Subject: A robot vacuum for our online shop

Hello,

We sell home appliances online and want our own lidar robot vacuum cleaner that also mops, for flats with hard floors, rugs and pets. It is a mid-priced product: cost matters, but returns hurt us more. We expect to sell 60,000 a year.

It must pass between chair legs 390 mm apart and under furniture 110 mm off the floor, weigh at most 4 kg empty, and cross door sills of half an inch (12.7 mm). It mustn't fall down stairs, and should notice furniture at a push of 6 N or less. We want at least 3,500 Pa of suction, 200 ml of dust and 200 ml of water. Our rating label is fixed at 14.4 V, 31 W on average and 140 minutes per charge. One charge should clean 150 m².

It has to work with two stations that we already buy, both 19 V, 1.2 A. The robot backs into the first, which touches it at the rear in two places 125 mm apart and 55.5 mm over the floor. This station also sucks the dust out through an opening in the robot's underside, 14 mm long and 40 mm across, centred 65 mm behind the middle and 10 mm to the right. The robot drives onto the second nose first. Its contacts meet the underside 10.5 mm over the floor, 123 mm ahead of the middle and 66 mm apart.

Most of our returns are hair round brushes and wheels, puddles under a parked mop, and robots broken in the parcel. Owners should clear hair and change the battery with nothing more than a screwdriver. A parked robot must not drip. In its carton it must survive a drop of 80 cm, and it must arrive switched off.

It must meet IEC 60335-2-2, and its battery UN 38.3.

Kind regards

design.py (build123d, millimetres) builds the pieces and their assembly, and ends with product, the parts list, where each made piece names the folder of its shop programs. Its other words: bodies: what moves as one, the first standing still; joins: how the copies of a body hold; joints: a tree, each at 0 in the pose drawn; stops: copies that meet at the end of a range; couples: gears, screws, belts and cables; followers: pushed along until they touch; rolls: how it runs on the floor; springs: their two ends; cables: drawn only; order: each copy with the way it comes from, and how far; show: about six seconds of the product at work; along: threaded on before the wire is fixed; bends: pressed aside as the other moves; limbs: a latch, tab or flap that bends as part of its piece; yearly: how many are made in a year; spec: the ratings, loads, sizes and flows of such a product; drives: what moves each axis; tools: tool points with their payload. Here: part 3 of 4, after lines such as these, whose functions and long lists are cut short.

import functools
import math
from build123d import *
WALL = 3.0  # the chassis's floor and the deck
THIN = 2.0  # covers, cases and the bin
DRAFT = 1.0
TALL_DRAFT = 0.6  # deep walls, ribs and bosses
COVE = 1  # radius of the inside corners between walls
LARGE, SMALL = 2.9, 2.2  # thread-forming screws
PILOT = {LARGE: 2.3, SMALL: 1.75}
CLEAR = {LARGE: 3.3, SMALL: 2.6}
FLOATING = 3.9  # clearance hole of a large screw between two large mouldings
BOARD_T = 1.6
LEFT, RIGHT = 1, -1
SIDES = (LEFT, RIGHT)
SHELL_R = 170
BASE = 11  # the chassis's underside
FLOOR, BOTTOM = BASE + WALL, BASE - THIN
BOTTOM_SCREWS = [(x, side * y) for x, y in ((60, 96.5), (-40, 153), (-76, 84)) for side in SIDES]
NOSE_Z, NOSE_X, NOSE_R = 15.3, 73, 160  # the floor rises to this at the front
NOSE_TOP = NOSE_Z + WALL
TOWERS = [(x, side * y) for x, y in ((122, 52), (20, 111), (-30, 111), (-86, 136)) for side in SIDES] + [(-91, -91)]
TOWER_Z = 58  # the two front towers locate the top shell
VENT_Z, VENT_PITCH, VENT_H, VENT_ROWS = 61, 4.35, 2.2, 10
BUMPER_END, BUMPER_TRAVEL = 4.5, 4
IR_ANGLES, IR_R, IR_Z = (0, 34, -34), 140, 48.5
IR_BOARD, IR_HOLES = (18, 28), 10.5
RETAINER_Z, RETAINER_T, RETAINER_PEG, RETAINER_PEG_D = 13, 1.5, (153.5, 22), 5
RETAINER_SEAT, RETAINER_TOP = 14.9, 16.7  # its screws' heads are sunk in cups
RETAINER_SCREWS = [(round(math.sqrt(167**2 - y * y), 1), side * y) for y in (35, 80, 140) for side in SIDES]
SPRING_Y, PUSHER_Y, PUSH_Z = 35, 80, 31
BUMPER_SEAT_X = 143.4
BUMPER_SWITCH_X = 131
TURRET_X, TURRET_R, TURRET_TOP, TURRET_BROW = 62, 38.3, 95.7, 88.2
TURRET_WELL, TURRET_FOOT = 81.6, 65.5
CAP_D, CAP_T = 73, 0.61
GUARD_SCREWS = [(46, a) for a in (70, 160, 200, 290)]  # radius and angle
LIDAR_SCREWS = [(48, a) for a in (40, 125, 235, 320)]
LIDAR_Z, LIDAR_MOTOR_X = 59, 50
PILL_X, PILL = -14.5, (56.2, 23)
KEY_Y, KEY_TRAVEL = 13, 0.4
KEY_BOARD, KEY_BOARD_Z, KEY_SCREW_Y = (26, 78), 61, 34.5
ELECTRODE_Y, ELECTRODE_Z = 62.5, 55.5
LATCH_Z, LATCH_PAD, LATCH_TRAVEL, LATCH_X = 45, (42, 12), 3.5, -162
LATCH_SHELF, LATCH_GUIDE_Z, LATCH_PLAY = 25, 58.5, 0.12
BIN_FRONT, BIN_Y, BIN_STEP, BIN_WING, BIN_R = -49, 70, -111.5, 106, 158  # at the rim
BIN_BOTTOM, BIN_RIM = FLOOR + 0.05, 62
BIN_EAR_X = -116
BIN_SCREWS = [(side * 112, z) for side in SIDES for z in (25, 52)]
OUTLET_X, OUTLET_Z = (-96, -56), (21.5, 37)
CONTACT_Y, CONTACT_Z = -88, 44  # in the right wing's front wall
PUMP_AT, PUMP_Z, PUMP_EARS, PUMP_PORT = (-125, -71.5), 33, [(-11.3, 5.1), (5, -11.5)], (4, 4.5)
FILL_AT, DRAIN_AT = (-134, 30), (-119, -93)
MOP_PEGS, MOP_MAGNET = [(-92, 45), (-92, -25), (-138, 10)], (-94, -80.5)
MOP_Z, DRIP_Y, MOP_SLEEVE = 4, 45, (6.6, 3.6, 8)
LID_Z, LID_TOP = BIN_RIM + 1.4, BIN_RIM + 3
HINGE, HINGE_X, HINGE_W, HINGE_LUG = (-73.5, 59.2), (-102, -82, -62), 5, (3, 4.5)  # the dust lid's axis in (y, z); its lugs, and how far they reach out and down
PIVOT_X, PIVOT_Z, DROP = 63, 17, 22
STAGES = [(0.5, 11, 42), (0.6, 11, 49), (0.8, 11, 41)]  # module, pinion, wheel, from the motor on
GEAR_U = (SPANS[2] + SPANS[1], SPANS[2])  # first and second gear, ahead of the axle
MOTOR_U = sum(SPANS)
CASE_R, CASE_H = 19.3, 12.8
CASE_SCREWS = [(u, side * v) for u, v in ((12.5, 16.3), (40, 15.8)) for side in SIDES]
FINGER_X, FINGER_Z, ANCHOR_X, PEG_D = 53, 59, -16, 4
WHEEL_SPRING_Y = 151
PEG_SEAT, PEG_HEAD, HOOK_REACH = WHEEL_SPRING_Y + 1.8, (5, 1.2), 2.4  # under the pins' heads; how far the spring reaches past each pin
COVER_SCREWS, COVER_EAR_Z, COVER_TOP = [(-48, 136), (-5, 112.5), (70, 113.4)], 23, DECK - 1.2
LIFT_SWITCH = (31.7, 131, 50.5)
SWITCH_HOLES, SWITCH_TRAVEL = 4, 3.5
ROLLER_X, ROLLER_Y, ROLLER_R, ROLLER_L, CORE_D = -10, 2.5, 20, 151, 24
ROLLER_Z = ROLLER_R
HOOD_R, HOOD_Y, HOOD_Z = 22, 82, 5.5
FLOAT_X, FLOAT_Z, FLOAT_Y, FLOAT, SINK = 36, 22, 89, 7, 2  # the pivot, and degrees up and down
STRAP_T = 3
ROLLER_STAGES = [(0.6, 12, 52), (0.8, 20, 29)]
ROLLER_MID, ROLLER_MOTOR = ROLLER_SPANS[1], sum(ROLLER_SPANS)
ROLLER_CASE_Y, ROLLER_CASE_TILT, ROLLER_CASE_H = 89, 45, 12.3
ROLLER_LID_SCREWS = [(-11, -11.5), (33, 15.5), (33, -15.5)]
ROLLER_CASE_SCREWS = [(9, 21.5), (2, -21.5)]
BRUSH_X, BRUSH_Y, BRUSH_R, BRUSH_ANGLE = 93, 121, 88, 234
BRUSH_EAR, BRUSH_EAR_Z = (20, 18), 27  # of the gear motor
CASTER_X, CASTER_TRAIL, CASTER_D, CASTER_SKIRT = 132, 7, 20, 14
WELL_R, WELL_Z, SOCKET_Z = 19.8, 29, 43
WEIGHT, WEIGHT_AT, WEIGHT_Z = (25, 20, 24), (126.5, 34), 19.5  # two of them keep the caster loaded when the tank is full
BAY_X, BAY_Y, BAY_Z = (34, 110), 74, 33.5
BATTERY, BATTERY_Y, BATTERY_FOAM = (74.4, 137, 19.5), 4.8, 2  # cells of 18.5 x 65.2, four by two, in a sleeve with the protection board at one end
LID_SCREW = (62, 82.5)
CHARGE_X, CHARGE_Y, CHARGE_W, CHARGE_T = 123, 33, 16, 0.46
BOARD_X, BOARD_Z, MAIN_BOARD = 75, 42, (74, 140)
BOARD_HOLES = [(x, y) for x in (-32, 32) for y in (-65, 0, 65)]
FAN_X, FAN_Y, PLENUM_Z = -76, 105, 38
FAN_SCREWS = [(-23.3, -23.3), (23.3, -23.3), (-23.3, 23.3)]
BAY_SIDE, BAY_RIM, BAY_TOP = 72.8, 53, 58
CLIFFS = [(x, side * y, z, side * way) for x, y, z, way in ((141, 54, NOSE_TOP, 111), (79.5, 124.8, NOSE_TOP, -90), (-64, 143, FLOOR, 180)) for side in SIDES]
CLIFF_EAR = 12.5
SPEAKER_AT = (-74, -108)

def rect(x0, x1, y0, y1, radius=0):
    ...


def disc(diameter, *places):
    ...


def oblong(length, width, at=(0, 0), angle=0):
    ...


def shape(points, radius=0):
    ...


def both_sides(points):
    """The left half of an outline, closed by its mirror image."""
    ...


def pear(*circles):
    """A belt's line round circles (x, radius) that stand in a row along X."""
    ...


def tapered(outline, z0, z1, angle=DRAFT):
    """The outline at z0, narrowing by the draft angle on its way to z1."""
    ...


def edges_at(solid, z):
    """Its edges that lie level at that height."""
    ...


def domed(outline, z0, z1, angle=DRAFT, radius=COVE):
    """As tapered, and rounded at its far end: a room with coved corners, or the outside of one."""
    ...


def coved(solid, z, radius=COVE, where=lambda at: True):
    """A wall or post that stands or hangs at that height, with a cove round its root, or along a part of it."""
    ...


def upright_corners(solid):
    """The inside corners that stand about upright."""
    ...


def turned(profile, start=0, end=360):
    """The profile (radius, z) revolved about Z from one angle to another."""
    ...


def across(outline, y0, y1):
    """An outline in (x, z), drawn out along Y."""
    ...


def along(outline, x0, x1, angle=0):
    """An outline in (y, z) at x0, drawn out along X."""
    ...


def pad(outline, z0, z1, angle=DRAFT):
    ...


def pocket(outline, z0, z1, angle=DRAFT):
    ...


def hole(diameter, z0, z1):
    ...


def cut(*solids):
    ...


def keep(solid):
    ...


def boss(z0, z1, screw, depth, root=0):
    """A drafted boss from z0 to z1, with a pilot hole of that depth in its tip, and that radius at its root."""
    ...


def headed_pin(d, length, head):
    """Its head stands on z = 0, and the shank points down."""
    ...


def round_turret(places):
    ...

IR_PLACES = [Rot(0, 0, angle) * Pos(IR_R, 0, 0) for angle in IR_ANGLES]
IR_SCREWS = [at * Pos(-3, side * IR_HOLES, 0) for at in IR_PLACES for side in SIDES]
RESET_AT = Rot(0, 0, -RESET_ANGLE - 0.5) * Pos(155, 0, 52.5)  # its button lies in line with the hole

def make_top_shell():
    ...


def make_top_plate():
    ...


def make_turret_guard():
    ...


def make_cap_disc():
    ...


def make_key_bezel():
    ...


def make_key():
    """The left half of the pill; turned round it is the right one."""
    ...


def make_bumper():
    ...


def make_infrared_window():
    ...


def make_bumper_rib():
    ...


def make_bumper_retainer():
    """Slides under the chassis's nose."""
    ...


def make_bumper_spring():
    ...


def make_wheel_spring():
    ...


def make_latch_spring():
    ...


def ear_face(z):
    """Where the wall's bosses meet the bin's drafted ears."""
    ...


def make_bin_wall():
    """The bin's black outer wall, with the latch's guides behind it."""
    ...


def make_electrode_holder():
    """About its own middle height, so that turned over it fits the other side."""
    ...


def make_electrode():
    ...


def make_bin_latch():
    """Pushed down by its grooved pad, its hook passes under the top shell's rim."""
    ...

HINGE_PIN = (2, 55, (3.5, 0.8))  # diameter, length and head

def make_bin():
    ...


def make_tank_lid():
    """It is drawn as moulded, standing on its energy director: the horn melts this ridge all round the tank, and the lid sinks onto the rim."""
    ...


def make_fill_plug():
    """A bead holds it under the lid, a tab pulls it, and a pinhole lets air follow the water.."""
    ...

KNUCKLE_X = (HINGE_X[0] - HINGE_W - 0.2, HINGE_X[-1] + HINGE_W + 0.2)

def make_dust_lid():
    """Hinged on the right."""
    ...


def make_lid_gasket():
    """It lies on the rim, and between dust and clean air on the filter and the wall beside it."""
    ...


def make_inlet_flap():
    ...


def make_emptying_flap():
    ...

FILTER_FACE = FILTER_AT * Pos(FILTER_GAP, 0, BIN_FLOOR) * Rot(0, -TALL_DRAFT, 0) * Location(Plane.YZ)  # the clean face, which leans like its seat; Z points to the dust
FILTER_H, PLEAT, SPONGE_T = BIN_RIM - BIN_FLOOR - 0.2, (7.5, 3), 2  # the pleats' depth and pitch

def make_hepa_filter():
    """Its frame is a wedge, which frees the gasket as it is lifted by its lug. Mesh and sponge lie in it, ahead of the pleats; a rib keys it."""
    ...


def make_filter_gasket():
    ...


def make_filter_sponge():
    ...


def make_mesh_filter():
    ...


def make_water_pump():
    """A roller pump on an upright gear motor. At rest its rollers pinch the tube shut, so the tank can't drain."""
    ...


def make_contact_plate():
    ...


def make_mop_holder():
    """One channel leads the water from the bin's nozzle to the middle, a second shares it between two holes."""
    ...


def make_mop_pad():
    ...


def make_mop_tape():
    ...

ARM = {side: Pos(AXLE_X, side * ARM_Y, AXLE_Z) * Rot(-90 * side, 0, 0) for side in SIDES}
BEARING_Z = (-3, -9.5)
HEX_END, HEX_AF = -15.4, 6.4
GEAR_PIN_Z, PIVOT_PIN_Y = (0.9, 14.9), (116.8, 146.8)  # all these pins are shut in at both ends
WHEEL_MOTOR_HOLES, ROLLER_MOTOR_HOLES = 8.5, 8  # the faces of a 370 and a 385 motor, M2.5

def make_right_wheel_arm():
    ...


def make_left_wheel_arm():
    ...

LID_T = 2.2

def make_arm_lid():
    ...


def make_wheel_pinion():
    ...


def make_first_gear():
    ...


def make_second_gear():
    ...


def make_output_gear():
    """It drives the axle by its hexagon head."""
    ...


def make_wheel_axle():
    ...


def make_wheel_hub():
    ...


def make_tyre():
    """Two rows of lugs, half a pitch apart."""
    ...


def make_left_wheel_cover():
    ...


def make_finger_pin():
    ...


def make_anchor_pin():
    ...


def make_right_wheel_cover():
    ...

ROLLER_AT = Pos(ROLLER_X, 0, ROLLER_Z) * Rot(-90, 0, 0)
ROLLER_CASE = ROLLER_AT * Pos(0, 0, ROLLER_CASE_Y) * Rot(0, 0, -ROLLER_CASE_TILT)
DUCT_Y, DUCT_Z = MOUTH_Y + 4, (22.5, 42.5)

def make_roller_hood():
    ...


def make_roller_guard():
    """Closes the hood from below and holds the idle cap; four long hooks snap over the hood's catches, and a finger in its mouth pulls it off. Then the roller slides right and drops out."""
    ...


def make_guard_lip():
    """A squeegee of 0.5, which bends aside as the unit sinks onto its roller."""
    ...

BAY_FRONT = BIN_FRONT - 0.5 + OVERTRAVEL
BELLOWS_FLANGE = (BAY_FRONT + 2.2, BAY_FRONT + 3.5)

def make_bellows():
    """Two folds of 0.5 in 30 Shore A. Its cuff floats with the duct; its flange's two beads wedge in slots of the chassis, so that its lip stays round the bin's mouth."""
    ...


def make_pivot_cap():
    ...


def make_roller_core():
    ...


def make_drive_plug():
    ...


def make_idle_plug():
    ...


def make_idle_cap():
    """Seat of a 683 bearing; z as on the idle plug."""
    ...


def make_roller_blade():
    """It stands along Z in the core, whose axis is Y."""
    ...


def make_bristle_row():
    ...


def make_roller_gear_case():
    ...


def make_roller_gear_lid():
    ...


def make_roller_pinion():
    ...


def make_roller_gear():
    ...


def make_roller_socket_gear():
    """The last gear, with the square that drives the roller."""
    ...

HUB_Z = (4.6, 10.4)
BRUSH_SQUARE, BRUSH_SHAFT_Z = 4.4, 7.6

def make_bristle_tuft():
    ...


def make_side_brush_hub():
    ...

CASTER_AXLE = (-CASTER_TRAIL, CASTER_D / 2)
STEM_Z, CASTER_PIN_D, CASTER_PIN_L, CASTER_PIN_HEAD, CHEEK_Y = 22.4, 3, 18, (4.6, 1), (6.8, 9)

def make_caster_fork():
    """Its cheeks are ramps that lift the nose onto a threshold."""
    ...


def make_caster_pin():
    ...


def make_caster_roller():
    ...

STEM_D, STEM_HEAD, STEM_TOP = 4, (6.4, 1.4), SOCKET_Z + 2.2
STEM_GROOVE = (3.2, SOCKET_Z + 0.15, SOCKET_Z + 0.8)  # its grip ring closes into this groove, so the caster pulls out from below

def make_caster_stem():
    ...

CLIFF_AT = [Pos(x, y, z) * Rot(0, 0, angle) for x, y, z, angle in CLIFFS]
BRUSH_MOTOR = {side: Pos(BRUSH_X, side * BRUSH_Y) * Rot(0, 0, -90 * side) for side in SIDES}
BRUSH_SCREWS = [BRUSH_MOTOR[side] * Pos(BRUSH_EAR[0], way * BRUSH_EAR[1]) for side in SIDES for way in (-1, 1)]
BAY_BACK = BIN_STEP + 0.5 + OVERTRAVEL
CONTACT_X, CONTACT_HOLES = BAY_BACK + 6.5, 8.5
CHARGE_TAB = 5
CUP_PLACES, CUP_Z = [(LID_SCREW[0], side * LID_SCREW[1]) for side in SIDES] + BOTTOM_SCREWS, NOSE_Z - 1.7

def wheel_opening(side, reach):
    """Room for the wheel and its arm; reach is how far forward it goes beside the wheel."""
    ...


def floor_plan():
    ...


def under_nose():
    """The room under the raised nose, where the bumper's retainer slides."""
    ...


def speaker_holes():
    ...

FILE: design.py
def make_chassis():
    rib = lambda x0, x1, y0, y1, top: tapered(rect(x0, x1, y0, y1), FLOOR, top, TALL_DRAFT)
    with BuildPart() as nose:  # with the wall behind the bumper, notched for its springs, switches and the infrared boards
        add(turned([(138.8, FLOOR), (145.2, NOSE_TOP), (NOSE_R - 2.1, NOSE_TOP), (NOSE_R - 1.68, BAY_TOP), (NOSE_R - 0.45, BAY_TOP), (NOSE_R, NOSE_Z), (NOSE_R, FLOOR)], -80, 80))
        fillet(edges_at(nose.part, NOSE_TOP).filter_by(GeomType.CIRCLE).sort_by(SortBy.RADIUS)[-1], 0.8 * COVE)
        keep(tapered(rect(NOSE_X, 220, -220, 220), FLOOR, BAY_TOP, DRAFT))
        cut(*(tapered(rect(115, 170, side * y0, side * y1), BAY_TOP, z) for y0, y1, z in ((SPRING_Y - 7, SPRING_Y + 7, 24), (PUSHER_Y - 10, PUSHER_Y + 22, 24)) for side in SIDES), tapered(rect(150, 170, -14, 14), BAY_TOP, 43))
    with BuildPart() as front:
        # Battery bay, with the board on its roof
        add(coved(domed(rect(BAY_X[0] - 2.4, BAY_X[1] + 2.4, -BAY_Y - 2.4, BAY_Y + 2.4, 4), FLOOR, BAY_Z + WALL, radius=2 * COVE), FLOOR))
        add([tapered(rect(LID_SCREW[0] - 9.3, LID_SCREW[0] + 9.3, side * BAY_Y, side * (LID_SCREW[1] + 8.8), 2), FLOOR, NOSE_TOP) for side in SIDES])
        with Locations(*((BOARD_X + x, y) for x, y in BOARD_HOLES)):
            boss(BAY_Z + WALL, BOARD_Z, SMALL, 5.4)
        # The wall ahead of the roller, tied to the bay
        add([coved(rib(19, 21.4, -78, 47, 41), FLOOR, where=lambda at: at.X > 21), *(rib(20, BAY_X[0], y - 0.9, y + 0.9, BAY_Z) for y in (-62, -35, -8, 19, 45))])
        # Cradles of the counterweights
        for side in SIDES:
            (x, y), (u, v, _) = WEIGHT_AT, WEIGHT
            cradle = [rib(x - 7.4, x - 5.6, side * 16, side * 48, 32), rib(x + 7.6, x + 9.4, side * 20.5, side * 46.2, 32), rib(BAY_X[1] + 1, BUMPER_SEAT_X - 1, side * (y + 3.6), side * (y + 5.4), 32)]
            add([r - tapered(Pos(x, side * y) * rect(-u / 2 - 0.4, u / 2 + 0.4, -v / 2 - 0.4, v / 2 + 0.4), 33, WEIGHT_Z, TALL_DRAFT) for r in cradle])
        # Caster well, and ribs out to the nose
        add([rib(BAY_X[1], math.sqrt(158.9**2 - y * y), y - 0.9, y + 0.9, 24) for y in (-66, 66)])
        with Locations((CASTER_X, 0)):
            add(coved(domed(disc(2 * WELL_R + 4.6), FLOOR, WELL_Z + WALL, radius=COVE + THIN), FLOOR))
            add(coved(tapered(disc(8.6), WELL_Z + WALL, SOCKET_Z), WELL_Z + WALL))
            bore = STEM_D / 2 + 0.075  # chamfered at both ends for the grip ring
            cut(turned([(0, WELL_Z), (bore + 0.3, WELL_Z), (bore, WELL_Z + 0.8), (bore, SOCKET_Z - 0.2), (bore + 0.15, SOCKET_Z), (0, SOCKET_Z)]))
    with BuildPart() as walls:  # of the bin's bay and the fan's plenum
        add([rib(BAY_FRONT, BAY_FRONT + 2.5, -BAY_SIDE - 2.5, BAY_SIDE - 0.5, BAY_RIM), rib(BAY_BACK, BAY_FRONT + 2.5, -BAY_SIDE - 2.5, -BAY_SIDE, BAY_RIM), rib(BAY_BACK, BAY_FRONT + 2.5, BAY_SIDE, BAY_SIDE + 2.3, PLENUM_Z),
             *(rib(BAY_BACK, BAY_BACK + 2.5, side * BAY_SIDE, side * 123, top) for side, top in ((LEFT, PLENUM_Z), (RIGHT, BAY_RIM))),
             rib(BAY_FRONT, BAY_FRONT + 2.5, BAY_SIDE - 2, BAY_SIDE + 1, PLENUM_Z), rib(FAN_X - 24.4, FAN_X + 24.4, BAY_SIDE, FAN_Y + 24.4, PLENUM_Z)])
        pocket(rect(FAN_X - 22.4, FAN_X + 22.4, BAY_SIDE + 2.1, FAN_Y + 22.4), PLENUM_Z, FLOOR, TALL_DRAFT)
        fillet(upright_corners(walls.part).filter_by(lambda e: e.length > 20), 1.5 * COVE)
    with BuildPart() as rear:
        guide = lambda side: shape([(x, side * y) for x, y in ((BAY_BACK, BAY_SIDE + 1), (BAY_BACK, BAY_SIDE), (BAY_BACK + 7, BIN_Y - 0.2), (BAY_FRONT + 1, BIN_Y - 0.2), (BAY_FRONT + 1, BAY_SIDE + 1))])
        add(coved(walls.part, FLOOR, where=lambda at: abs(at.Y) > BAY_SIDE + 1))
        add([coved(rib(BAY_FRONT, BAY_FRONT + 2.5, side * (DUCT_Y + 14), side * (BAY_SIDE - 1), PLENUM_Z), FLOOR, where=lambda at: at.X > BAY_FRONT + 2) for side in SIDES])
        add([tapered(guide(side), FLOOR, FLOOR + 3, 0) for side in SIDES])  # their flared ends lead the bin in
        for side in SIDES:  # slots for the bellows' flange
            x, y = BELLOWS_FLANGE[0] + 1.6, DUCT_Y + 13
            pad(shape([(u, side * v) for u, v in ((x - 2.5, y), (x, y), (x, y - 3.6), (x + 2, y - 3.6), (x + 2, y + 2), (x - 2.5, y + 2))]), FLOOR, DUCT_Z[1] + 2, TALL_DRAFT)
        x, y = TOWERS[6]
        add(rib(x - 1.2, x + 1.2, FAN_Y + 23.4, y - 4, PLENUM_Z))  # ties the tower beside it
        with Locations(*((FAN_X + x, FAN_Y + y) for x, y in FAN_SCREWS)):
            boss(FLOOR, PLENUM_Z, SMALL, 9, COVE)
        cut(tapered(rect(*OUTLET_X, BAY_SIDE - 1, BAY_SIDE + 4), PLENUM_Z, OUTLET_Z[0]), tapered(rect(BAY_FRONT - 1, BAY_FRONT + 4, -DUCT_Y - 8, DUCT_Y + 8), BAY_RIM, FLOOR + 3),
            tapered(rect(BAY_BACK - 1, BAY_BACK + 4, CONTACT_Y - 7.3, CONTACT_Y + 7.3), BAY_RIM, CONTACT_Z - 3))
        for y in (CONTACT_Y - CONTACT_HOLES, CONTACT_Y + CONTACT_HOLES):
            add(rib(BAY_BACK + 1, CONTACT_X, y - 0.9, y + 0.9, CONTACT_Z - 3))
            with Locations((CONTACT_X, y)):
                boss(FLOOR, CONTACT_Z - 3, SMALL, 9)
    with BuildPart() as fittings:
        # Beams beside the roller, its cradles and its lower stops
        add([r for side in SIDES for r in (rib(-42, -30, side * 109.8, side * 112.2, 50), rib(-30, -12, side * 108.2, side * 110.6, 50), rib(2, 20, side * 108.2, side * 110.6, 50),
                                           rib(22.6, 25, side * 80, side * 86, FLOAT_Z - 5 - (FLOAT_X - 22.6) * math.sin(math.radians(SINK))), rib(FLOAT_X - 4.7, FLOAT_X + 9, side * (FLOAT_Y - 1.8), side * (FLOAT_Y + 1.8), FLOAT_Z))])
        add(coved(rib(-44, 19, -95, -92.6, 41), FLOOR, where=lambda at: at.Y < -94.9))
        cut(across(disc(5.3, (FLOAT_X, FLOAT_Z)), -FLOAT_Y - 3, FLOAT_Y + 3))
        add([rib(PIVOT_X - 2.5, PIVOT_X + 1.4, side * (PIVOT_PIN_Y[0] - 2.2), side * (PIVOT_PIN_Y[0] - 0.3), PIVOT_Z + 3) for side in SIDES])  # shut the wheels' pivot pins in
        # Seats of the bumper's springs, the speaker, the mop's sensor and the cliff sensors ahead of the wheels
        with Locations(*((BUMPER_SEAT_X, side * SPRING_Y) for side in SIDES)):
            pad(shape(both_sides([(-2, 5), (3, 5), (6, 6), (6, 4.4), (3, 3.1), (0.1, 3.1)])), FLOOR, PUSH_Z + 4, TALL_DRAFT)
            pad(rect(-1, 3, -0.9, 0.9), FLOOR, PUSH_Z - 3.4, TALL_DRAFT)
        pad(disc(31.6, SPEAKER_AT) - disc(28.3, SPEAKER_AT), FLOOR, FLOOR + 3, 0)
        pad(Pos(MOP_MAGNET) * (rect(-5.6, 5.6, -3.6, 3.6) - rect(-4.15, 4.15, -2.15, 2.15)), FLOOR, FLOOR + 2, 0)
        add([tapered(rect(x - 4.2, x + 4.2, y - 9, y + 9), FLOOR, NOSE_TOP, DRAFT) for x, y, _, _ in CLIFFS[2:4]])
        # Bosses
        with Locations(*((FLOAT_X + 9, side * FLOAT_Y) for side in SIDES)):
            boss(FLOOR, FLOAT_Z, SMALL, 7.5)
        with Locations(*((x, side * y) for x, y in COVER_SCREWS for side in SIDES)):
            boss(FLOOR, COVER_EAR_Z, LARGE, 8.6)
        with Locations(*BRUSH_SCREWS):
            boss(FLOOR, BRUSH_EAR_Z, LARGE, 12.5)
        with Locations(*((BUMPER_SWITCH_X, side * PUSHER_Y + way * SWITCH_HOLES) for side in SIDES for way in (-1, 1))):
            boss(NOSE_TOP, PUSH_Z - 3, SMALL, 9)
        for at, top in (*((at * Pos(CLIFF_EAR, 0), at.position.Z + 8) for at in CLIFF_AT), *((at, IR_Z) for at in IR_SCREWS[2:]), (RESET_AT, RESET_AT.position.Z)):
            with Locations((at.position.X, at.position.Y)):
                boss(FLOOR, top, SMALL, 6)
        with Locations(*IR_SCREWS[:2]):
            boss(WELL_Z + WALL, IR_Z, SMALL, 6)
        pad(disc(14, *BOTTOM_SCREWS), FLOOR, NOSE_TOP)
        pad(disc(6.2, *CUP_PLACES), NOSE_TOP, 25)
        with Locations(*TOWERS[:2]):
            add(turned([(0, FLOOR), (5.3, FLOOR), (4.75, TOWER_Z + 1.2), (3.35, TOWER_Z + 1.2), (3.25, TOWER_Z), (0, TOWER_Z)]))
        post = turned([(0, FLOOR), (5.3, FLOOR), (4.77, TOWER_Z), (0, TOWER_Z)])
        add([Pos(at) * coved(post, FLOOR, 0.4 if at in TOWERS[2:6] else COVE) for at in TOWERS[2:]])  # four stand close between roller and wheel covers
    with BuildPart() as bay:  # its walls locate the battery, and two ribs keep room for its lead on the right
        add(domed(rect(*BAY_X, -BAY_Y, BAY_Y, 2), BASE, BAY_Z))
        cut(*(tapered(rect(x - 0.8, x + 0.8, BATTERY_Y - BATTERY[1] / 2 - 0.4, -BAY_Y - 1), BAY_Z, 17, TALL_DRAFT) for x in (40, 104)))
    with BuildPart() as chassis:
        add([tapered(floor_plan(), BASE, FLOOR, 0), nose.part, front.part, rear.part, fittings.part])
        # Hollows and holes from below
        tower = turned([(0, BASE), (3.8, BASE), (3.3, TOWER_Z - 2.2), (FLOATING / 2, TOWER_Z - 2.2), (FLOATING / 2, TOWER_Z), (0, TOWER_Z)])
        cut(under_nose(), bay.part, domed(disc(2 * WELL_R, (CASTER_X, 0)), BASE, WELL_Z), tapered(disc(11, *BOTTOM_SCREWS), BASE, NOSE_Z), *(Pos(at) * tower for at in TOWERS),
            *(tapered(rect(LID_SCREW[0] - 7, LID_SCREW[0] + 7, side * (BAY_Y - 3), side * (LID_SCREW[1] + 6.5), 1), BASE, NOSE_Z) for side in SIDES))
        cut(across(shape([(BIN_STEP - 3, FLOOR), (BIN_STEP - 3, FLOOR - 2.2), (BAY_BACK, FLOOR)]), -BAY_SIDE + 0.2, BAY_SIDE - 0.2))  # ramps onto the bin's ledges
        slots = [disc(7, (BRUSH_X, side * BRUSH_Y)) + oblong(BUMPER_TRAVEL + RETAINER_PEG_D, RETAINER_PEG_D + 0.3, (RETAINER_PEG[0] - BUMPER_TRAVEL / 2, side * RETAINER_PEG[1])) for side in SIDES]
        tabs = [Pos(CHARGE_X + way * (CHARGE_W - CHARGE_T) / 2, side * CHARGE_Y) * rect(-0.7, 0.7, -CHARGE_TAB / 2 - 0.1, CHARGE_TAB / 2 + 0.1) for side in SIDES for way in (-1, 1)]
        cut(*(tapered(slot, NOSE_Z, NOSE_TOP + COVE, 0) for slot in slots), tapered(speaker_holes() + tabs, BASE, FLOOR, 0), tapered(disc(PILOT[LARGE], *CUP_PLACES), NOSE_Z, 23.8, 0),
            *(at * tapered(rect(-7.1, 7.1, -2.6, 2.6, 1), 0, BASE - at.position.Z) for at in CLIFF_AT), tapered(rect(67.5, 84.5, 0.4 - BAY_Y, -61.2), BAY_Z, BAY_Z + WALL, 0))  # through the last the battery is plugged in
    return chassis.part


def screw_cups(places):
    """They sink the heads of a cover's screws."""
    pad(disc(9.7, *places), BASE, NOSE_Z)
    pocket(disc(6.7, *places), BOTTOM, CUP_Z)
    pocket(disc(FLOATING, *places), CUP_Z, NOSE_Z, 0)


def battery_door(grow=0):
    x, y = LID_SCREW
    return rect(BAY_X[0] - grow, BAY_X[1] + grow, -BAY_Y - grow, BAY_Y + grow, 2) + rect(x - 7 - grow, x + 7 + grow, -y - 6.5 - grow, y + 6.5 + grow, 1)


def make_bottom_cover():
    with BuildSketch() as outline:
        add([disc(2 * (SHELL_R - 4)) & rect(BAY_BACK, -9, -180, 180), disc(2 * NOSE_R) & rect(-10, NOSE_X, -180, 180), rect(0, BAY_X[1] + 4, -100, 100, 2)])
        add([*(wheel_opening(side, PIVOT_X - 4) for side in SIDES), disc(64, *((BRUSH_X, side * BRUSH_Y) for side in SIDES)), battery_door(), speaker_holes(), disc(38.4, (CASTER_X, 0)),
             rect(-40, 25.5, -91, 89, 2), rect(-28, 19, 80, 105.3, 2), rect(-180, BAY_FRONT, -64, 64, 2), rect(PIVOT_X - 6, 80, 135, 180), rect(PIVOT_X - 6, 80, -180, -135),
             *(Pos(x, y) * rect(-9, 9, -4.5, 4.5, 2) for x, y, z, _ in CLIFFS if z == FLOOR)], mode=Mode.SUBTRACT)
    with BuildPart() as cover:
        pad(outline.sketch, BOTTOM, BASE, 0)
        cut(across(shape([(BAY_X[1] + 1.5, BOTTOM), (BAY_X[1] + 4, BOTTOM), (BAY_X[1] + 4, BASE - 0.8)]), -100, 100))  # slides over a threshold
        screw_cups(BOTTOM_SCREWS)
    return cover.part


BATTERY_Z = BAY_Z - 0.7 * BATTERY_FOAM - BATTERY[2]


def make_battery_cover():
    with BuildPart() as cover:
        pad(battery_door(-0.3), BOTTOM, BASE, 0)
        pad(rect(BAY_X[0] + 0.3, BAY_X[1] - 0.3, 0.3 - BAY_Y, BAY_Y - 0.3, 2) - rect(BAY_X[0] + 1.8, BAY_X[1] - 1.8, 1.8 - BAY_Y, BAY_Y - 1.8, 1), BASE, BASE + 1.4, 0)
        add([tapered(rect(x - 0.7, x + 0.7, 1 - BAY_Y, BAY_Y - 1), BASE, BATTERY_Z, TALL_DRAFT) for x in (45, 63, 81, 99)])
        screw_cups(CUP_PLACES[:2])
    return cover.part


def make_battery_foam():
    with BuildPart() as foam:
        pad(rect(-25, 25, -55, 55, 2), 0, BATTERY_FOAM, 0)
    return foam.part


def make_counterweight():
    u, v, high = WEIGHT
    with BuildPart() as weight:
        pad(rect(-u / 2, u / 2, -v / 2, v / 2), 0, high, 0)
    return weight.part


CHARGE_BEND, CHARGE_TAB_H = 0.5, 6


def make_charge_plate():
    """The face is z = 0 to CHARGE_T; two tabs go up through the floor, and the lead is soldered to one."""
    half, r = CHARGE_W / 2, CHARGE_BEND
    with BuildSketch() as section:
        add(rect(-half, half, 0, 20, r + CHARGE_T) - rect(CHARGE_T - half, half - CHARGE_T, CHARGE_T, 20, r))
        add(rect(-half, half, 0, CHARGE_TAB_H), mode=Mode.INTERSECT)
    with BuildPart() as plate:
        pad(rect(2 - half, half - 2, -half, half, 1.5), 0, CHARGE_T, 0)
        add(across(section.sketch, -CHARGE_TAB / 2, CHARGE_TAB / 2))
    return plate.part


FAN_AT = Pos(FAN_X, FAN_Y, PLENUM_Z + 2.3)  # the top of the fan's plate


def make_fan_plate():
    with BuildPart() as plate:
        pad(rect(-27, 27, BAY_SIDE + 0.25 - FAN_Y, 27, 2), -2.3, 0, 0)
        pad(rect(-19, 19, -22, 22, 2) - rect(-17.5, 17.5, -20.5, 20.5, 1), -2.3, -4.3, 0)  # stiffens and locates it
        pocket(disc(30) + disc(CLEAR[SMALL], *FAN_SCREWS) + disc(11.2, *((x - FAN_X, y - FAN_Y) for x, y in TOWERS)), -2.3, 0, 0)
    return plate.part


def make_fan_seal():
    with BuildPart() as seal:
        pad(disc(42) - disc(32), 0, 2.5, 0)
    return seal.part


def make_outlet_seal():
    with BuildPart() as seal:
        pad(rect(OUTLET_X[0] - 4, OUTLET_X[1] + 4, OUTLET_Z[0] - 4, OUTLET_Z[1] + 4, 3) - rect(*OUTLET_X, *OUTLET_Z, 3), 0, 4.5, 0)
    return seal.part


FAN_MOUTH = (15.5, 27, 3.2, 15)  # x and z of the blower's outlet
FAN_MOUTH_Y = 38
FAN_EAR_HOLE, FAN_GROMMET = 5.4, (7.4, 5)  # the grommet's diameter and free height
FAN_SPACER, FAN_FLANGE = (4, 2.3, 4.5), (7, 0.5)  # the screws tighten on these, the grommets stay soft, and the flanges shut the ears in


def make_muffler():
    x0, x1, z0, z1 = FAN_MOUTH
    with BuildPart() as muffler:
        pad(rect(x0 - 5, x1 + 5, z0 - 5, z1 + 5, 1) - rect(x0, x1, z0, z1, 1), 0, 5, 0)
    return muffler.part


def bare_board(size, holes):
    with BuildPart() as board:
        pad(rect(-size[0] / 2, size[0] / 2, -size[1] / 2, size[1] / 2, 2), 0, BOARD_T, 0)
        pocket(disc(2.7, *holes), 0, BOARD_T, 0)
    return board.part


KEY_HOLES = [(0, side * KEY_SCREW_Y) for side in SIDES]
IR_BOARD_HOLES = [(-3, side * IR_HOLES) for side in SIDES]


def make_main_board():
    return bare_board(MAIN_BOARD, BOARD_HOLES)


def make_key_board():
    return bare_board(KEY_BOARD, KEY_HOLES)


def make_infrared_board():
    return bare_board(IR_BOARD, IR_BOARD_HOLES)




@functools.cache
def screw(d, length):
    """Pan head, thread-forming; M2.5 and M3 are machine screws."""
    head, high = {SMALL: (4.2, 1.83), LARGE: (5.5, 2.41), 2.5: (5, 2.1), 3: (5.6, 2.4)}[d]
    tip = [(d / 2 - 0.3, -length), (d / 2, 0.3 - length)] if d not in PILOT else [(0.1 * d, -length), (d / 2, 0.8 * d - length)]
    with BuildPart() as part:
        add(turned([(0, -length), *tip, (d / 2, 0), (head / 2, 0), (head / 2, 0.5 * high), (0.32 * head, high), (0, high)]))
        pocket(rect(-0.24 * head, 0.24 * head, -0.25, 0.25) + rect(-0.25, 0.25, -0.24 * head, 0.24 * head), high, 0.4 * high, 0)
    return part.part


@functools.cache
def dowel(d, length):
    with BuildPart() as pin:
        pad(disc(d), 0, length, 0)
        chamfer(pin.edges().filter_by(GeomType.CIRCLE), 0.1 * d)
    return pin.part


def tube(outer, bore, length):
    with BuildPart() as part:
        pad(disc(outer) - disc(bore), 0, length, 0)
    return part.part


def make_grip_ring():
    with BuildPart() as grip:
        with BuildSketch(Plane.XZ):
            with Locations((2.1, 0.2)):
                Circle(0.2)
        revolve(axis=Axis.Z, revolution_arc=305)
    return grip.part


def motor_can(d, length, collar, shaft, holes, encoder=0):
    """Its face is z = 0, and the shaft points up."""
    with BuildPart() as can:
        pad(disc(d), -length, 0, 0)
        chamfer(can.edges().filter_by(GeomType.CIRCLE), 0.6)
        pad(disc(collar), 0, 1.7, 0)
        hole(0.7 * d + 0.8, 4 - length, -4.5)
        if encoder:  # the Hall sensors' board and its socket
            pad(disc(d - 1), -length, -length - 1.6, 0)
            pad(rect(7.5, 11, -4, 4), -length - 1.6, -length - 5.5, 0)
        hole(shaft + 0.06, -length - 2, 2)
        pocket(disc(2.5, (0, holes), (0, -holes)), -4, 0, 0)
    return can.part


def motor_rotor(d, length, shaft, reach, encoder=0):
    with BuildPart() as rotor:
        pad(disc(shaft), -length - (5 if encoder else 0), reach, 0)
        pocket(rect(shaft / 2 - 0.4, shaft, -shaft, shaft), 2, reach, 0)
        pad(disc(0.7 * d), 4.2 - length, -4.7, 0)
        if encoder:  # the magnet disc
            pad(disc(encoder), -length - 5, -length - 2.4, 0)
    return rotor.part


def make_brush_motor():
    """Gear motor: the output stands at the origin, the motor toward +X."""
    u, v = BRUSH_EAR
    with BuildPart() as case:
        pad(pear((0, 5.2), (27, 14)), NOSE_TOP + 1, 31, 0)
        pad(oblong(2 * v + 8, 8, (u, 0), 90), BRUSH_EAR_Z, BRUSH_EAR_Z + THIN, 0)
        pad(disc(24.4, (27, 0)), 31, 44, 0)
        pad(disc(6, (27, 0)), 44, 45.5, 0)
        pocket(disc(CLEAR[LARGE], (u, v), (u, -v)), BRUSH_EAR_Z, 31, 0)
        hole(6.1, NOSE_TOP, 29.5)
        hole(8.4, 22, 25.2)
    return case.part


def make_brush_shaft():
    half = BRUSH_SQUARE / 2
    with BuildPart() as shaft:
        pad(disc(6), HUB_Z[1], 29, 0)
        pad(disc(8), 22.1, 25.1, 0)
        pad(rect(-half, half, -half, half, 0.8), BRUSH_SHAFT_Z, HUB_Z[1], 0)
        hole(PILOT[SMALL], BRUSH_SHAFT_Z, 14.5)
    return shaft.part


BELT_Z, BELT_D, HEAD_PULLEY, MOTOR_PULLEY = LIDAR_Z + 4.6, 1.5, 27.25, 6.25  # radii in the grooves


def make_lidar_base():
    with BuildPart() as base:
        pad(pear((0, 35), (LIDAR_MOTOR_X, 13.5)), LIDAR_Z, LIDAR_Z + 2.5, 0)
        for radius, angle in LIDAR_SCREWS:
            with Locations(Rot(0, 0, angle) * Pos(radius, 0)):
                pad(disc(8) + rect(-16, 0, -4, 4), LIDAR_Z, LIDAR_Z + 2.5, 0)
                hole(CLEAR[LARGE], LIDAR_Z, LIDAR_Z + 2.5)
        add(turned([(0, LIDAR_Z), (15, LIDAR_Z), (15, 66), (19, 66), (19, 70), (0, 70)]))  # the bearing and the coil that feeds the head
        pad(disc(50), LIDAR_Z - 2.5, LIDAR_Z, 0)
        pad(rect(-31, -23, -6, 6), LIDAR_Z - 4, LIDAR_Z, 0)
        with Locations((LIDAR_MOTOR_X, 0)):
            pad(disc(24.4), LIDAR_Z - 12.5, LIDAR_Z, 0)
            hole(2.06, LIDAR_Z - 10, LIDAR_Z + 2.5)
            hole(16.4, LIDAR_Z - 8, LIDAR_Z - 2)
    return base.part


def make_lidar_head():
    r = HEAD_PULLEY
    with BuildPart() as head:
        add(turned([(15.05, 61.9), (r + 1, 61.9), (r, BELT_Z - 0.8), (r, BELT_Z + 0.8), (r + 1, 65.3), (r + 1, 68), (31, 68), (31, 90), (29.5, 91.5), (0, 91.5), (0, 70.1), (19.05, 70.1), (19.05, 65.9), (15.05, 65.9)]))
        cut(across(disc(7, (-13, 82.4)) + disc(9, (11, 82.4)), 24, 35))  # laser and receiver
    return head.part


def make_lidar_pulley():
    r = MOTOR_PULLEY
    with BuildPart() as pulley:
        add(turned([(0, LIDAR_Z - 9.5), (1, LIDAR_Z - 9.5), (1, LIDAR_Z - 7.9), (8, LIDAR_Z - 7.9), (8, LIDAR_Z - 2.1), (1, LIDAR_Z - 2.1), (1, 61.9), (r + 1, 61.9), (r, BELT_Z - 0.8), (r, BELT_Z + 0.8), (r + 1, 65.3), (0, 65.3)]))
    return pulley.part


def make_lidar_belt():
    loop = lambda off: pear((0, HEAD_PULLEY + off), (LIDAR_MOTOR_X, MOTOR_PULLEY + off))
    with BuildPart() as belt:
        pad(loop(BELT_D) - loop(0), BELT_Z - BELT_D / 2, BELT_Z + BELT_D / 2, 0)
    return belt.part

def make_fan_housing():
    x0, x1, z0, z1 = FAN_MOUTH
    with BuildPart() as housing:
        pad(disc(54, (1.5, 0.5)) + rect(x0 - 1.5, x1 + 1.5, 0, FAN_MOUTH_Y), 1.7, z1 + 1.5, 0)
        for x, y in FAN_SCREWS:
            pad(oblong(15.8, 8.2, (x * 0.885, y * 0.885), math.degrees(math.atan2(y, x))), 1.7, 3.3, 0)
        pocket(disc(51, (1.5, 0.5)) + rect(x0, x1, 0, FAN_MOUTH_Y + 1), z0, z1, 0)
        pad(disc(30), z1 + 1.5, 25, 0)
        pad(rect(-17, 17, -19, 15, 4), 25, 26.6, 0)  # its driver
        hole(28, 0, z0)
        hole(3.06, z1, 26)
        hole(22.4, 17.5, 23.5)
        pocket(disc(FAN_EAR_HOLE, *FAN_SCREWS), 0, 4, 0)
    return housing.part


def make_fan_impeller():
    with BuildPart() as impeller:
        pad(disc(44), 13.2, 14.4, 0)
        pad(disc(44) - disc(27), 3.8, 4.8, 0)
        pad((Sketch() + [Rot(0, 0, 40 * k) * Pos(15.5, 0) * Rot(0, 0, -45) * rect(-6.5, 9.5, -0.5, 0.5) for k in range(9)]) & disc(44), 4.8, 13.2, 0)
        pad(disc(3), 10, 25.5, 0)
        pad(disc(22), 17.6, 23.4, 0)
    return impeller.part


def make_fan_grommet():
    bore, groove, rim, top = FAN_SPACER[0] / 2, FAN_EAR_HOLE / 2, FAN_GROMMET[0] / 2, FAN_GROMMET[1]
    with BuildPart() as grommet:
        add(turned([(bore, 0), (rim, 0), (rim, 1.7), (groove, 1.7), (groove, 3.3), (rim, 3.3), (rim, top), (bore, top)]))
    return grommet.part


def make_fan_spacer():
    (outer, bore, length), (flange, thick) = FAN_SPACER, FAN_FLANGE
    with BuildPart() as spacer:
        pad(disc(outer), 0, length, 0)
        pad(disc(flange), length, length + thick, 0)
        hole(bore, 0, length + thick)
    return spacer.part


def make_switch_body():
    """Detector switch; its plunger points along +X."""
    with BuildPart() as body:
        pad(rect(-3, 3, -6.5, 6.5), 0, 6, 0)
        pocket(disc(2.4, (0, SWITCH_HOLES), (0, -SWITCH_HOLES)), 0, 6, 0)
        cut(along(disc(3.9, (0, 3)), 1 - SWITCH_TRAVEL, 2), along(disc(3.1, (0, 3)), 2, 3))
    return body.part


def make_switch_plunger():
    with BuildPart() as plunger:
        add([along(disc(3.8, (0, 3)), 1, 2), along(disc(3, (0, 3)), 2, 3 + SWITCH_TRAVEL)])
    return plunger.part


def make_tact_switch():
    with BuildPart() as body:
        pad(rect(-3, 3, -3, 3), 0, 3.6, 0)
        hole(3.6, 2.6, 3.6)
        hole(4.6, 1.6 - KEY_TRAVEL, 2.6)
    return body.part


def make_tact_button():
    with BuildPart() as button:
        pad(disc(4.5), 1.6, 2.6, 0)
        pad(disc(3.5), 2.6, 5, 0)
    return button.part


def make_reset_switch():
    z = VENT_Z - VENT_PITCH - RESET_AT.position.Z
    with BuildPart() as switch:
        pad(rect(-3.5, 9, -4, 4, 1), 0, BOARD_T, 0)
        pad(rect(5, 9, -3.2, 3.2), BOARD_T, z + 2.5, 0)
        add(along(disc(3, (0, z)), 9, 10.8))
        hole(CLEAR[SMALL], 0, BOARD_T)
    return switch.part


def make_cliff_sensor():
    with BuildPart() as sensor:
        pad(rect(-9, 9, -4, 4, 1), 0, 12, 0)
        pad(rect(-6.8, 6.8, -2.3, 2.3, 1), -2, 0, 0)
        pad(rect(8, CLIFF_EAR, -3, 3) + disc(6, (CLIFF_EAR, 0)), 8, 10, 0)
        pocket(disc(CLEAR[SMALL], (CLIFF_EAR, 0)), 8, 10, 0)
    return sensor.part


def make_contact_block():
    with BuildPart() as block:
        pad(rect(-3, 3, -CONTACT_HOLES - 2.5, CONTACT_HOLES + 2.5, 1), -3, 3, 0)
        add(along(disc(1.5, *((y, 0) for y in (-4.5, -1.5, 1.5, 4.5))), PLATE_X - CONTACT_X, -3))  # drawn as the latched bin presses them in, by 2 of their 4
        pocket(disc(2.4, (0, CONTACT_HOLES), (0, -CONTACT_HOLES)), -3, 3, 0)
    return block.part


def make_mop_sensor():
    with BuildPart() as sensor:
        pad(rect(-4, 4, -2, 2, 0.5), 0, 3, 0)
    return sensor.part


def make_mop_magnet():
    with BuildPart() as magnet:
        pad(disc(6), 0, 2, 0)
    return magnet.part


def make_hinge_pin():
    with BuildPart() as pin:
        add(headed_pin(*HINGE_PIN))
    return pin.part


def make_speaker():
    with BuildPart() as speaker:
        add(turned([(0, 1), (12, 1), (12.5, 0), (14, 0), (14, 3.2), (8, 4.2), (8, 7), (0, 7)]))
    return speaker.part


def make_battery():
    with BuildPart() as pack:
        add(across(rect(-BATTERY[0] / 2, BATTERY[0] / 2, 0, BATTERY[2], 6), -BATTERY[1] / 2, BATTERY[1] / 2))
    return pack.part


# ---------------------------------------------------------------- assembly

FLIP = Rot(180, 0, 0)
TURRET_AT = Pos(TURRET_X, 0)
CASTER_AT = Pos(CASTER_X, 0)
BRUSH_AT = {side: Pos(BRUSH_X, side * BRUSH_Y) * Rot(0, 0, -side * BRUSH_ANGLE) for side in SIDES}
CORE_AT = ROLLER_AT * Pos(0, 0, ROLLER_Y)
IDLE_AT = CORE_AT * Pos(0, 0, -ROLLER_L / 2) * FLIP
ELECTRODE_AT = [Pos(0, 0, ELECTRODE_Z) * turn for turn in (Rot(), FLIP)]
SWITCH_AT = [Pos(LIFT_SWITCH[0], side * LIFT_SWITCH[1], LIFT_SWITCH[2]) for side in SIDES] + [Pos(BUMPER_SWITCH_X, side * PUSHER_Y, PUSH_Z - 3) for side in SIDES]
KEY_AT = [Pos(PILL_X, 0) * Rot(0, 0, turn) for turn in (0, 180)]
TACT_AT = [at * Pos(0, KEY_Y, KEY_BOARD_Z + BOARD_T) for at in KEY_AT]
IR_AT = [at * Pos(0, 0, IR_Z) for at in IR_PLACES]
PLATE_X = BIN_STEP - (BIN_RIM - CONTACT_Z) * math.tan(math.radians(TALL_DRAFT))  # the wing's front face at the contacts
BLADE_TURNS = (30, 150, 270)

if __name__ == "__main__":
    long_screw, short_screw, lid_screw, deep_screw, motor_screw = screw(LARGE, 9.5), screw(SMALL, 6.5), screw(SMALL, 9.5), screw(SMALL, 13), screw(2.5, 5)
    finger, anchor = make_finger_pin(), make_anchor_pin()
    key, holder, electrode, lid, pinion = make_key(), make_electrode_holder(), make_electrode(), make_arm_lid(), make_wheel_pinion()
    first, second, output, axle, hub, tyre = make_first_gear(), make_second_gear(), make_output_gear(), make_wheel_axle(), make_wheel_hub(), make_tyre()
    can, rotor = motor_can(24.4, 31, 6.4, 2, WHEEL_MOTOR_HOLES, 13), motor_rotor(24.4, 31, 2, 7.5, 13)
    outer_ring, inner_ring, wheel_spring, bumper_spring = tube(16, 11, 5), tube(10.6, 8, 5), make_wheel_spring(), make_bumper_spring()
    switch, plunger, tact, button = make_switch_body(), make_switch_plunger(), make_tact_switch(), make_tact_button()
    blade, bristles, cap, brush_hub, brush_motor, brush_shaft = make_roller_blade(), make_bristle_row(), make_pivot_cap(), make_side_brush_hub(), make_brush_motor(), make_brush_shaft()
    plate, cliff, grommet, ir_board, tape = make_charge_plate(), make_cliff_sensor(), make_fan_grommet(), make_infrared_board(), make_mop_tape()
    assembly = Compound(children=[
        make_chassis(),  # Chassis-1
        make_top_shell(),  # Top shell-1
        make_top_plate(),  # Top plate-1
        *[Pos(x, y, TOWER_Z - 2.2) * FLIP * long_screw for x, y in TOWERS],  # Shell screw

        TURRET_AT * make_turret_guard(),  # Turret guard-1
        TURRET_AT * Pos(0, 0, TURRET_TOP - CAP_T) * make_cap_disc(),  # Cap disc-1
        *[Pos(x, y, TURRET_FOOT) * FLIP * short_screw for x, y in round_turret(GUARD_SCREWS)],  # Turret screw
        TURRET_AT * make_lidar_base(),  # Lidar base-1
        TURRET_AT * make_lidar_head(),  # Lidar head-1
        TURRET_AT * Pos(LIDAR_MOTOR_X, 0) * make_lidar_pulley(),  # Lidar motor pulley-1
        TURRET_AT * make_lidar_belt(),  # Lidar belt-1
        *[Pos(x, y, LIDAR_Z) * FLIP * long_screw for x, y in round_turret(LIDAR_SCREWS)],  # Lidar screw

        Pos(PILL_X, 0) * make_key_bezel(),  # Key bezel-1
        *[at * key for at in KEY_AT],  # Key
        Pos(PILL_X, 0, KEY_BOARD_Z) * make_key_board(),  # Key board-1
        *[at * tact for at in TACT_AT],  # Key switch
        *[at * button for at in TACT_AT],  # Key switch button
        *[Pos(PILL_X + x, y, KEY_BOARD_Z) * FLIP * short_screw for x, y in KEY_HOLES],  # Key board screw
        *[at * ir_board for at in IR_AT],  # Infrared board
        *[at * Pos(x, y, BOARD_T) * short_screw for at in IR_AT for x, y in IR_BOARD_HOLES],  # Infrared screw
        RESET_AT * make_reset_switch(),  # Reset switch-1
        RESET_AT * Pos(0, 0, BOARD_T) * short_screw,  # Reset screw-1

        make_bumper(),  # Bumper-1
        make_infrared_window(),  # Infrared window-1
        make_bumper_rib(),  # Bumper rib-1
        make_bumper_retainer(),  # Bumper retainer-1
        *[Pos(x, y, RETAINER_SEAT) * FLIP * short_screw for x, y in RETAINER_SCREWS],  # Retainer screw
        *[Pos(BUMPER_SEAT_X, side * SPRING_Y, PUSH_Z) * Rot(0, 90, 0) * bumper_spring for side in SIDES],  # Bumper spring
        *[at * switch for at in SWITCH_AT[:2]],  # Lift switch
        *[at * plunger for at in SWITCH_AT[:2]],  # Lift switch plunger
        *[at * switch for at in SWITCH_AT[2:]],  # Bumper switch
        *[at * plunger for at in SWITCH_AT[2:]],  # Bumper switch plunger
        *[at * Pos(0, way * SWITCH_HOLES, 6) * deep_screw for at in SWITCH_AT for way in (-1, 1)],  # Switch screw

        make_left_wheel_cover(),  # Left wheel cover-1
        make_right_wheel_cover(),  # Right wheel cover-1
        *[Pos(x, side * y, COVER_EAR_Z + THIN) * long_screw for side in SIDES for x, y in COVER_SCREWS],  # Cover screw
        ARM[LEFT] * make_left_wheel_arm(),  # Left wheel arm-1
        ARM[RIGHT] * make_right_wheel_arm(),  # Right wheel arm-1
        *[Pos(PIVOT_X, side * PIVOT_PIN_Y[0], PIVOT_Z) * Rot(-90 * side, 0, 0) * dowel(3, 30) for side in SIDES],  # Pivot pin
        *[Pos(FINGER_X, side * PEG_SEAT, FINGER_Z) * Rot(-90 * side, 0, 0) * finger for side in SIDES],  # Finger pin
        *[Pos(ANCHOR_X, side * PEG_SEAT, FINGER_Z) * Rot(-90 * side, 0, 0) * anchor for side in SIDES],  # Anchor pin
        *[Pos(ANCHOR_X - HOOK_REACH, side * WHEEL_SPRING_Y, FINGER_Z) * Rot(0, 90, 0) * wheel_spring for side in SIDES],  # Wheel spring
        *[ARM[side] * lid for side in SIDES],  # Arm lid
        *[ARM[side] * Pos(u, v, CASE_H + LID_T) * lid_screw for side in SIDES for u, v in CASE_SCREWS],  # Arm screw
        *[ARM[side] * Pos(MOTOR_U, 0) * can for side in SIDES],  # Wheel motor
        *[ARM[side] * Pos(MOTOR_U, 0) * rotor for side in SIDES],  # Wheel motor rotor
        *[ARM[side] * Pos(MOTOR_U, way * WHEEL_MOTOR_HOLES, THIN) * motor_screw for side in SIDES for way in (-1, 1)],  # Wheel motor screw
        *[ARM[side] * Pos(MOTOR_U, 0) * pinion for side in SIDES],  # Wheel pinion
        *[ARM[side] * Pos(u, 0, GEAR_PIN_Z[0]) * dowel(2, 14) for side in SIDES for u in GEAR_U],  # Gear pin
        *[ARM[side] * Pos(GEAR_U[0], 0) * first for side in SIDES],  # First gear
        *[ARM[side] * Pos(GEAR_U[1], 0) * second for side in SIDES],  # Second gear
        *[ARM[side] * output for side in SIDES],  # Output gear
        *[ARM[side] * axle for side in SIDES],  # Wheel axle
        *[ARM[side] * Pos(0, 0, z) * outer_ring for side in SIDES for z in BEARING_Z],  # Wheel bearing outer ring
        *[ARM[side] * Pos(0, 0, z) * inner_ring for side in SIDES for z in BEARING_Z],  # Wheel bearing inner ring
        *[ARM[side] * hub for side in SIDES],  # Wheel hub
        *[ARM[side] * tyre for side in SIDES],  # Tyre
        *[ARM[side] * Pos(0, 0, HEX_END - THIN) * FLIP * screw(3, 8) for side in SIDES],  # Wheel screw

        CASTER_AT * make_caster_fork(),  # Caster fork-1
        CASTER_AT * make_caster_stem(),  # Caster stem-1
        CASTER_AT * Pos(0, 0, STEM_GROOVE[1] + 0.02) * make_grip_ring(),  # Grip ring-1
        CASTER_AT * Pos(CASTER_AXLE[0], 0, CASTER_AXLE[1]) * Rot(-90, 0, 0) * make_caster_roller(),  # Caster roller-1
        CASTER_AT * Pos(CASTER_AXLE[0], CHEEK_Y[1] - 0.13, CASTER_AXLE[1]) * Rot(-90, 0, 0) * make_caster_pin(),  # Caster pin-1

        *[BRUSH_MOTOR[side] * brush_motor for side in SIDES],  # Side brush motor
        *[BRUSH_AT[side] * brush_shaft for side in SIDES],  # Side brush shaft
        *[at * Pos(0, 0, BRUSH_EAR_Z + THIN) * long_screw for at in BRUSH_SCREWS],  # Brush motor screw
        *[BRUSH_AT[side] * brush_hub for side in SIDES],  # Side brush hub
        *[BRUSH_AT[side] * Rot(0, 0, 120 * k) * make_bristle_tuft() for side in SIDES for k in range(3)],  # Bristle tuft
        *[BRUSH_AT[side] * Pos(0, 0, BRUSH_SHAFT_Z - 1.2) * FLIP * short_screw for side in SIDES],  # Brush screw

        make_roller_hood(),  # Roller hood-1
        make_bellows(),  # Bellows-1
        Pos(ROLLER_X, 0) * make_roller_guard(),  # Roller guard-1
        Pos(ROLLER_X - 15.3, ROLLER_Y, HOOD_Z - 2.2) * Rot(90, 0, 0) * make_guard_lip(),  # Guard lip-1
        *[Pos(FLOAT_X, side * FLOAT_Y, FLOAT_Z) * cap for side in SIDES],  # Pivot cap
        *[Pos(FLOAT_X + 9, side * FLOAT_Y, FLOAT_Z + STRAP_T) * lid_screw for side in SIDES],  # Pivot cap screw
        CORE_AT * make_roller_core(),  # Roller core-1
        *[Pos(ROLLER_X, ROLLER_Y, ROLLER_Z) * Rot(0, turn, 0) * blade for turn in BLADE_TURNS],  # Roller blade
        *[Pos(ROLLER_X, ROLLER_Y, ROLLER_Z) * Rot(0, turn + 60, 0) * bristles for turn in BLADE_TURNS],  # Bristle row
        CORE_AT * Pos(0, 0, ROLLER_L / 2) * make_drive_plug(),  # Drive plug-1
        IDLE_AT * make_idle_plug(),  # Idle plug-1
        IDLE_AT * Pos(0, 0, -3.5) * dowel(3, 10),  # Idle pin-1
        IDLE_AT * Pos(0, 0, 3.5) * tube(7, 4.6, 3),  # Idle bearing outer ring-1
        IDLE_AT * Pos(0, 0, 3.5) * tube(4.3, 3, 3),  # Idle bearing inner ring-1
        IDLE_AT * make_idle_cap(),  # Idle cap-1
        ROLLER_CASE * make_roller_gear_case(),  # Roller gear case-1
        ROLLER_CASE * make_roller_gear_lid(),  # Roller gear lid-1
        *[ROLLER_CASE * Pos(u, v, ROLLER_CASE_H + LID_T) * lid_screw for u, v in ROLLER_LID_SCREWS],  # Roller lid screw
        *[ROLLER_CASE * Pos(u, v, THIN) * short_screw for u, v in ROLLER_CASE_SCREWS],  # Roller case screw
        ROLLER_CASE * Pos(ROLLER_MOTOR, 0) * motor_can(27.7, 38, 10, 2.3, ROLLER_MOTOR_HOLES),  # Roller motor-1
        ROLLER_CASE * Pos(ROLLER_MOTOR, 0) * motor_rotor(27.7, 38, 2.3, 11.9),  # Roller motor rotor-1
        *[ROLLER_CASE * Pos(ROLLER_MOTOR, way * ROLLER_MOTOR_HOLES, THIN) * motor_screw for way in (-1, 1)],  # Roller motor screw
        ROLLER_CASE * Pos(ROLLER_MOTOR, 0) * make_roller_pinion(),  # Roller pinion-1
        ROLLER_CASE * Pos(ROLLER_MID, 0, -0.4) * dowel(2.5, 14),  # Roller gear pin-1
        ROLLER_CASE * Pos(ROLLER_MID, 0) * make_roller_gear(),  # Roller gear-1
        ROLLER_CASE * make_roller_socket_gear(),  # Roller socket gear-1

        FAN_AT * make_fan_plate(),  # Fan plate-1
        FAN_AT * Pos(0, 0, -0.1) * make_fan_seal(),  # Fan seal-1
        FAN_AT * make_fan_housing(),  # Fan housing-1
        FAN_AT * make_fan_impeller(),  # Fan impeller-1
        *[FAN_AT * Pos(x, y) * grommet for x, y in FAN_SCREWS],  # Fan grommet
        *[FAN_AT * Pos(x, y) * make_fan_spacer() for x, y in FAN_SCREWS],  # Fan spacer
        *[FAN_AT * Pos(x, y, FAN_SPACER[2] + FAN_FLANGE[1]) * deep_screw for x, y in FAN_SCREWS],  # Fan screw
        *[FAN_AT * Pos(0, FAN_MOUTH_Y + y) * Rot(90, 0, 0) * make_muffler() for y in (5, 10)],  # Muffler
        Pos(0, BAY_SIDE + 0.25) * Rot(90, 0, 0) * make_outlet_seal(),  # Outlet seal-1

        Pos(BOARD_X, 0, BOARD_Z) * make_main_board(),  # Main board-1
        *[Pos(BOARD_X + x, y, BOARD_Z + BOARD_T) * short_screw for x, y in BOARD_HOLES],  # Board screw
        Pos(sum(BAY_X) / 2, BATTERY_Y, BATTERY_Z) * make_battery(),  # Battery-1
        Pos(sum(BAY_X) / 2, BATTERY_Y, BAY_Z - BATTERY_FOAM) * make_battery_foam(),  # Battery foam-1
        make_battery_cover(),  # Battery cover-1
        *[Pos(LID_SCREW[0], side * LID_SCREW[1], CUP_Z) * FLIP * long_screw for side in SIDES],  # Battery screw
        make_bottom_cover(),  # Bottom cover-1
        *[Pos(x, y, CUP_Z) * FLIP * long_screw for x, y in BOTTOM_SCREWS],  # Bottom screw
        *[Pos(CHARGE_X, side * CHARGE_Y, BASE - CHARGE_T) * plate for side in SIDES],  # Charge plate
        *[at * cliff for at in CLIFF_AT],  # Cliff sensor
        *[at * Pos(CLIFF_EAR, 0, 10) * short_screw for at in CLIFF_AT],  # Cliff screw
        Pos(*SPEAKER_AT, FLOOR) * make_speaker(),  # Speaker-1
        Pos(*MOP_MAGNET, FLOOR) * make_mop_sensor(),  # Mop sensor-1
        *[Pos(WEIGHT_AT[0], side * WEIGHT_AT[1], WEIGHT_Z) * make_counterweight() for side in SIDES],  # Counterweight
        Pos(CONTACT_X, CONTACT_Y, CONTACT_Z) * make_contact_block(),  # Contact block-1
        *[Pos(CONTACT_X, CONTACT_Y + way * CONTACT_HOLES, CONTACT_Z + 3) * deep_screw for way in (-1, 1)],  # Contact screw

        make_bin(),  # Bin-1
        make_bin_wall(),  # Bin wall-1
        *[Pos(2 * BIN_EAR_X + 2.7 - ear_face(z), y, z) * Rot(0, 90, 0) * long_screw for y, z in BIN_SCREWS],  # Bin screw
        *[at * holder for at in ELECTRODE_AT],  # Electrode holder
        *[at * electrode for at in ELECTRODE_AT],  # Electrode
        make_bin_latch(),  # Bin latch-1
        Pos(LATCH_X, 0, LATCH_SHELF) * make_latch_spring(),  # Latch spring-1
        make_tank_lid(),  # Tank lid-1
        Pos(*FILL_AT, LID_TOP - 1.2) * make_fill_plug(),  # Fill plug-1
        make_dust_lid(),  # Dust lid-1
        Pos(KNUCKLE_X[1] + HINGE_W / 2, *HINGE) * Rot(0, 90, 0) * make_hinge_pin(),  # Hinge pin-1
        Pos(0, 0, LID_Z - 2) * make_lid_gasket(),  # Lid gasket-1
        Pos(BIN_FRONT - THIN - 0.72, 0) * Location(Plane.YZ) * make_inlet_flap(),  # Inlet flap-1
        Pos(0, 0, BIN_BOTTOM - 2) * make_emptying_flap(),  # Emptying flap-1
        FILTER_FACE * make_hepa_filter(),  # HEPA filter-1
        FILTER_FACE * Pos(0, 0, -2) * make_filter_gasket(),  # Filter gasket-1
        FILTER_FACE * Pos(0, 0, PLEAT[0]) * make_filter_sponge(),  # Filter sponge-1
        FILTER_FACE * Pos(0, 0, PLEAT[0] + SPONGE_T) * make_mesh_filter(),  # Mesh filter-1
        Pos(*PUMP_AT, PUMP_Z) * make_water_pump(),  # Water pump-1
        *[Pos(PUMP_AT[0] + x, PUMP_AT[1] + y, PUMP_Z + 2) * short_screw for x, y in PUMP_EARS],  # Pump screw
        Pos(PLATE_X, CONTACT_Y, CONTACT_Z) * make_contact_plate(),  # Contact plate-1
        make_mop_holder(),  # Mop holder-1
        Pos(*MOP_MAGNET, MOP_Z + THIN + 0.5) * make_mop_magnet(),  # Mop magnet-1
        *[Pos(x, y, MOP_Z + THIN) * tube(*MOP_SLEEVE) for x, y in MOP_PEGS],  # Mop sleeve
        *[Pos(x, 0, MOP_Z - 1) * tape for x in (-95, -135)],  # Mop tape
        make_mop_pad(),  # Mop pad-1
    ])


# ---------------------------------------------------------------- product

BLACK, GLOSS, GREY, WHITE, RUBBER, FOAM = "#1d1d1f plastic", "#060608 gloss plastic", "#3a3b3e plastic", "#ecebe4 plastic", "#232325 rubber", "#2c2c2e foam"
NAMES = {LEFT: ("left", 1), RIGHT: ("right", 2)}  # each side's word, and the number of its copies
WHEEL_RATIOS = [-wheel / pinion for _, pinion, wheel in STAGES]
ROLLER_RATIOS = [-wheel / pinion for _, pinion, wheel in ROLLER_STAGES]
LIDAR = "lidar scanner 360 deg, 5 V 2 W, with 300-size belt motor and encoder ring"
FAN = "brushless blower motor 14.4 V 40 W, 33000 rpm, 4000 Pa, with driver and speed sensor"
WHEEL_MOTOR = "brushed DC motor 370, 12 V 4 W, 5600 rpm, with Hall encoder and suppression capacitors"
ROLLER_MOTOR_NAME = "brushed DC motor 385, 12 V 12 W, 8500 rpm, with suppression capacitors"
BRUSH_MOTOR_NAME = "DC gear motor 12 V 1.5 W, 160 rpm, with suppression capacitors"
INLET, OUTLET = ((PUMP_AT[0] + way * PUMP_PORT[0], PUMP_AT[1] + way * PUMP_PORT[1], PUMP_Z - 4.1) for way in (-1, 1))  # the pump's
TO_DUST = [round(v, 4) for v in Plane(FILTER_FACE).z_dir]
SWITCH, TACT = "detector switch 13 x 6 x 6, 3.5 travel, 5 V 10 mA, spring return", "tact switch 6 x 6 x 5, 24 V 50 mA"


def made(name, material, finish, **more):
    return name, {"folder": name.lower().replace(" ", "_"), "material": material, "finish": finish, **more}
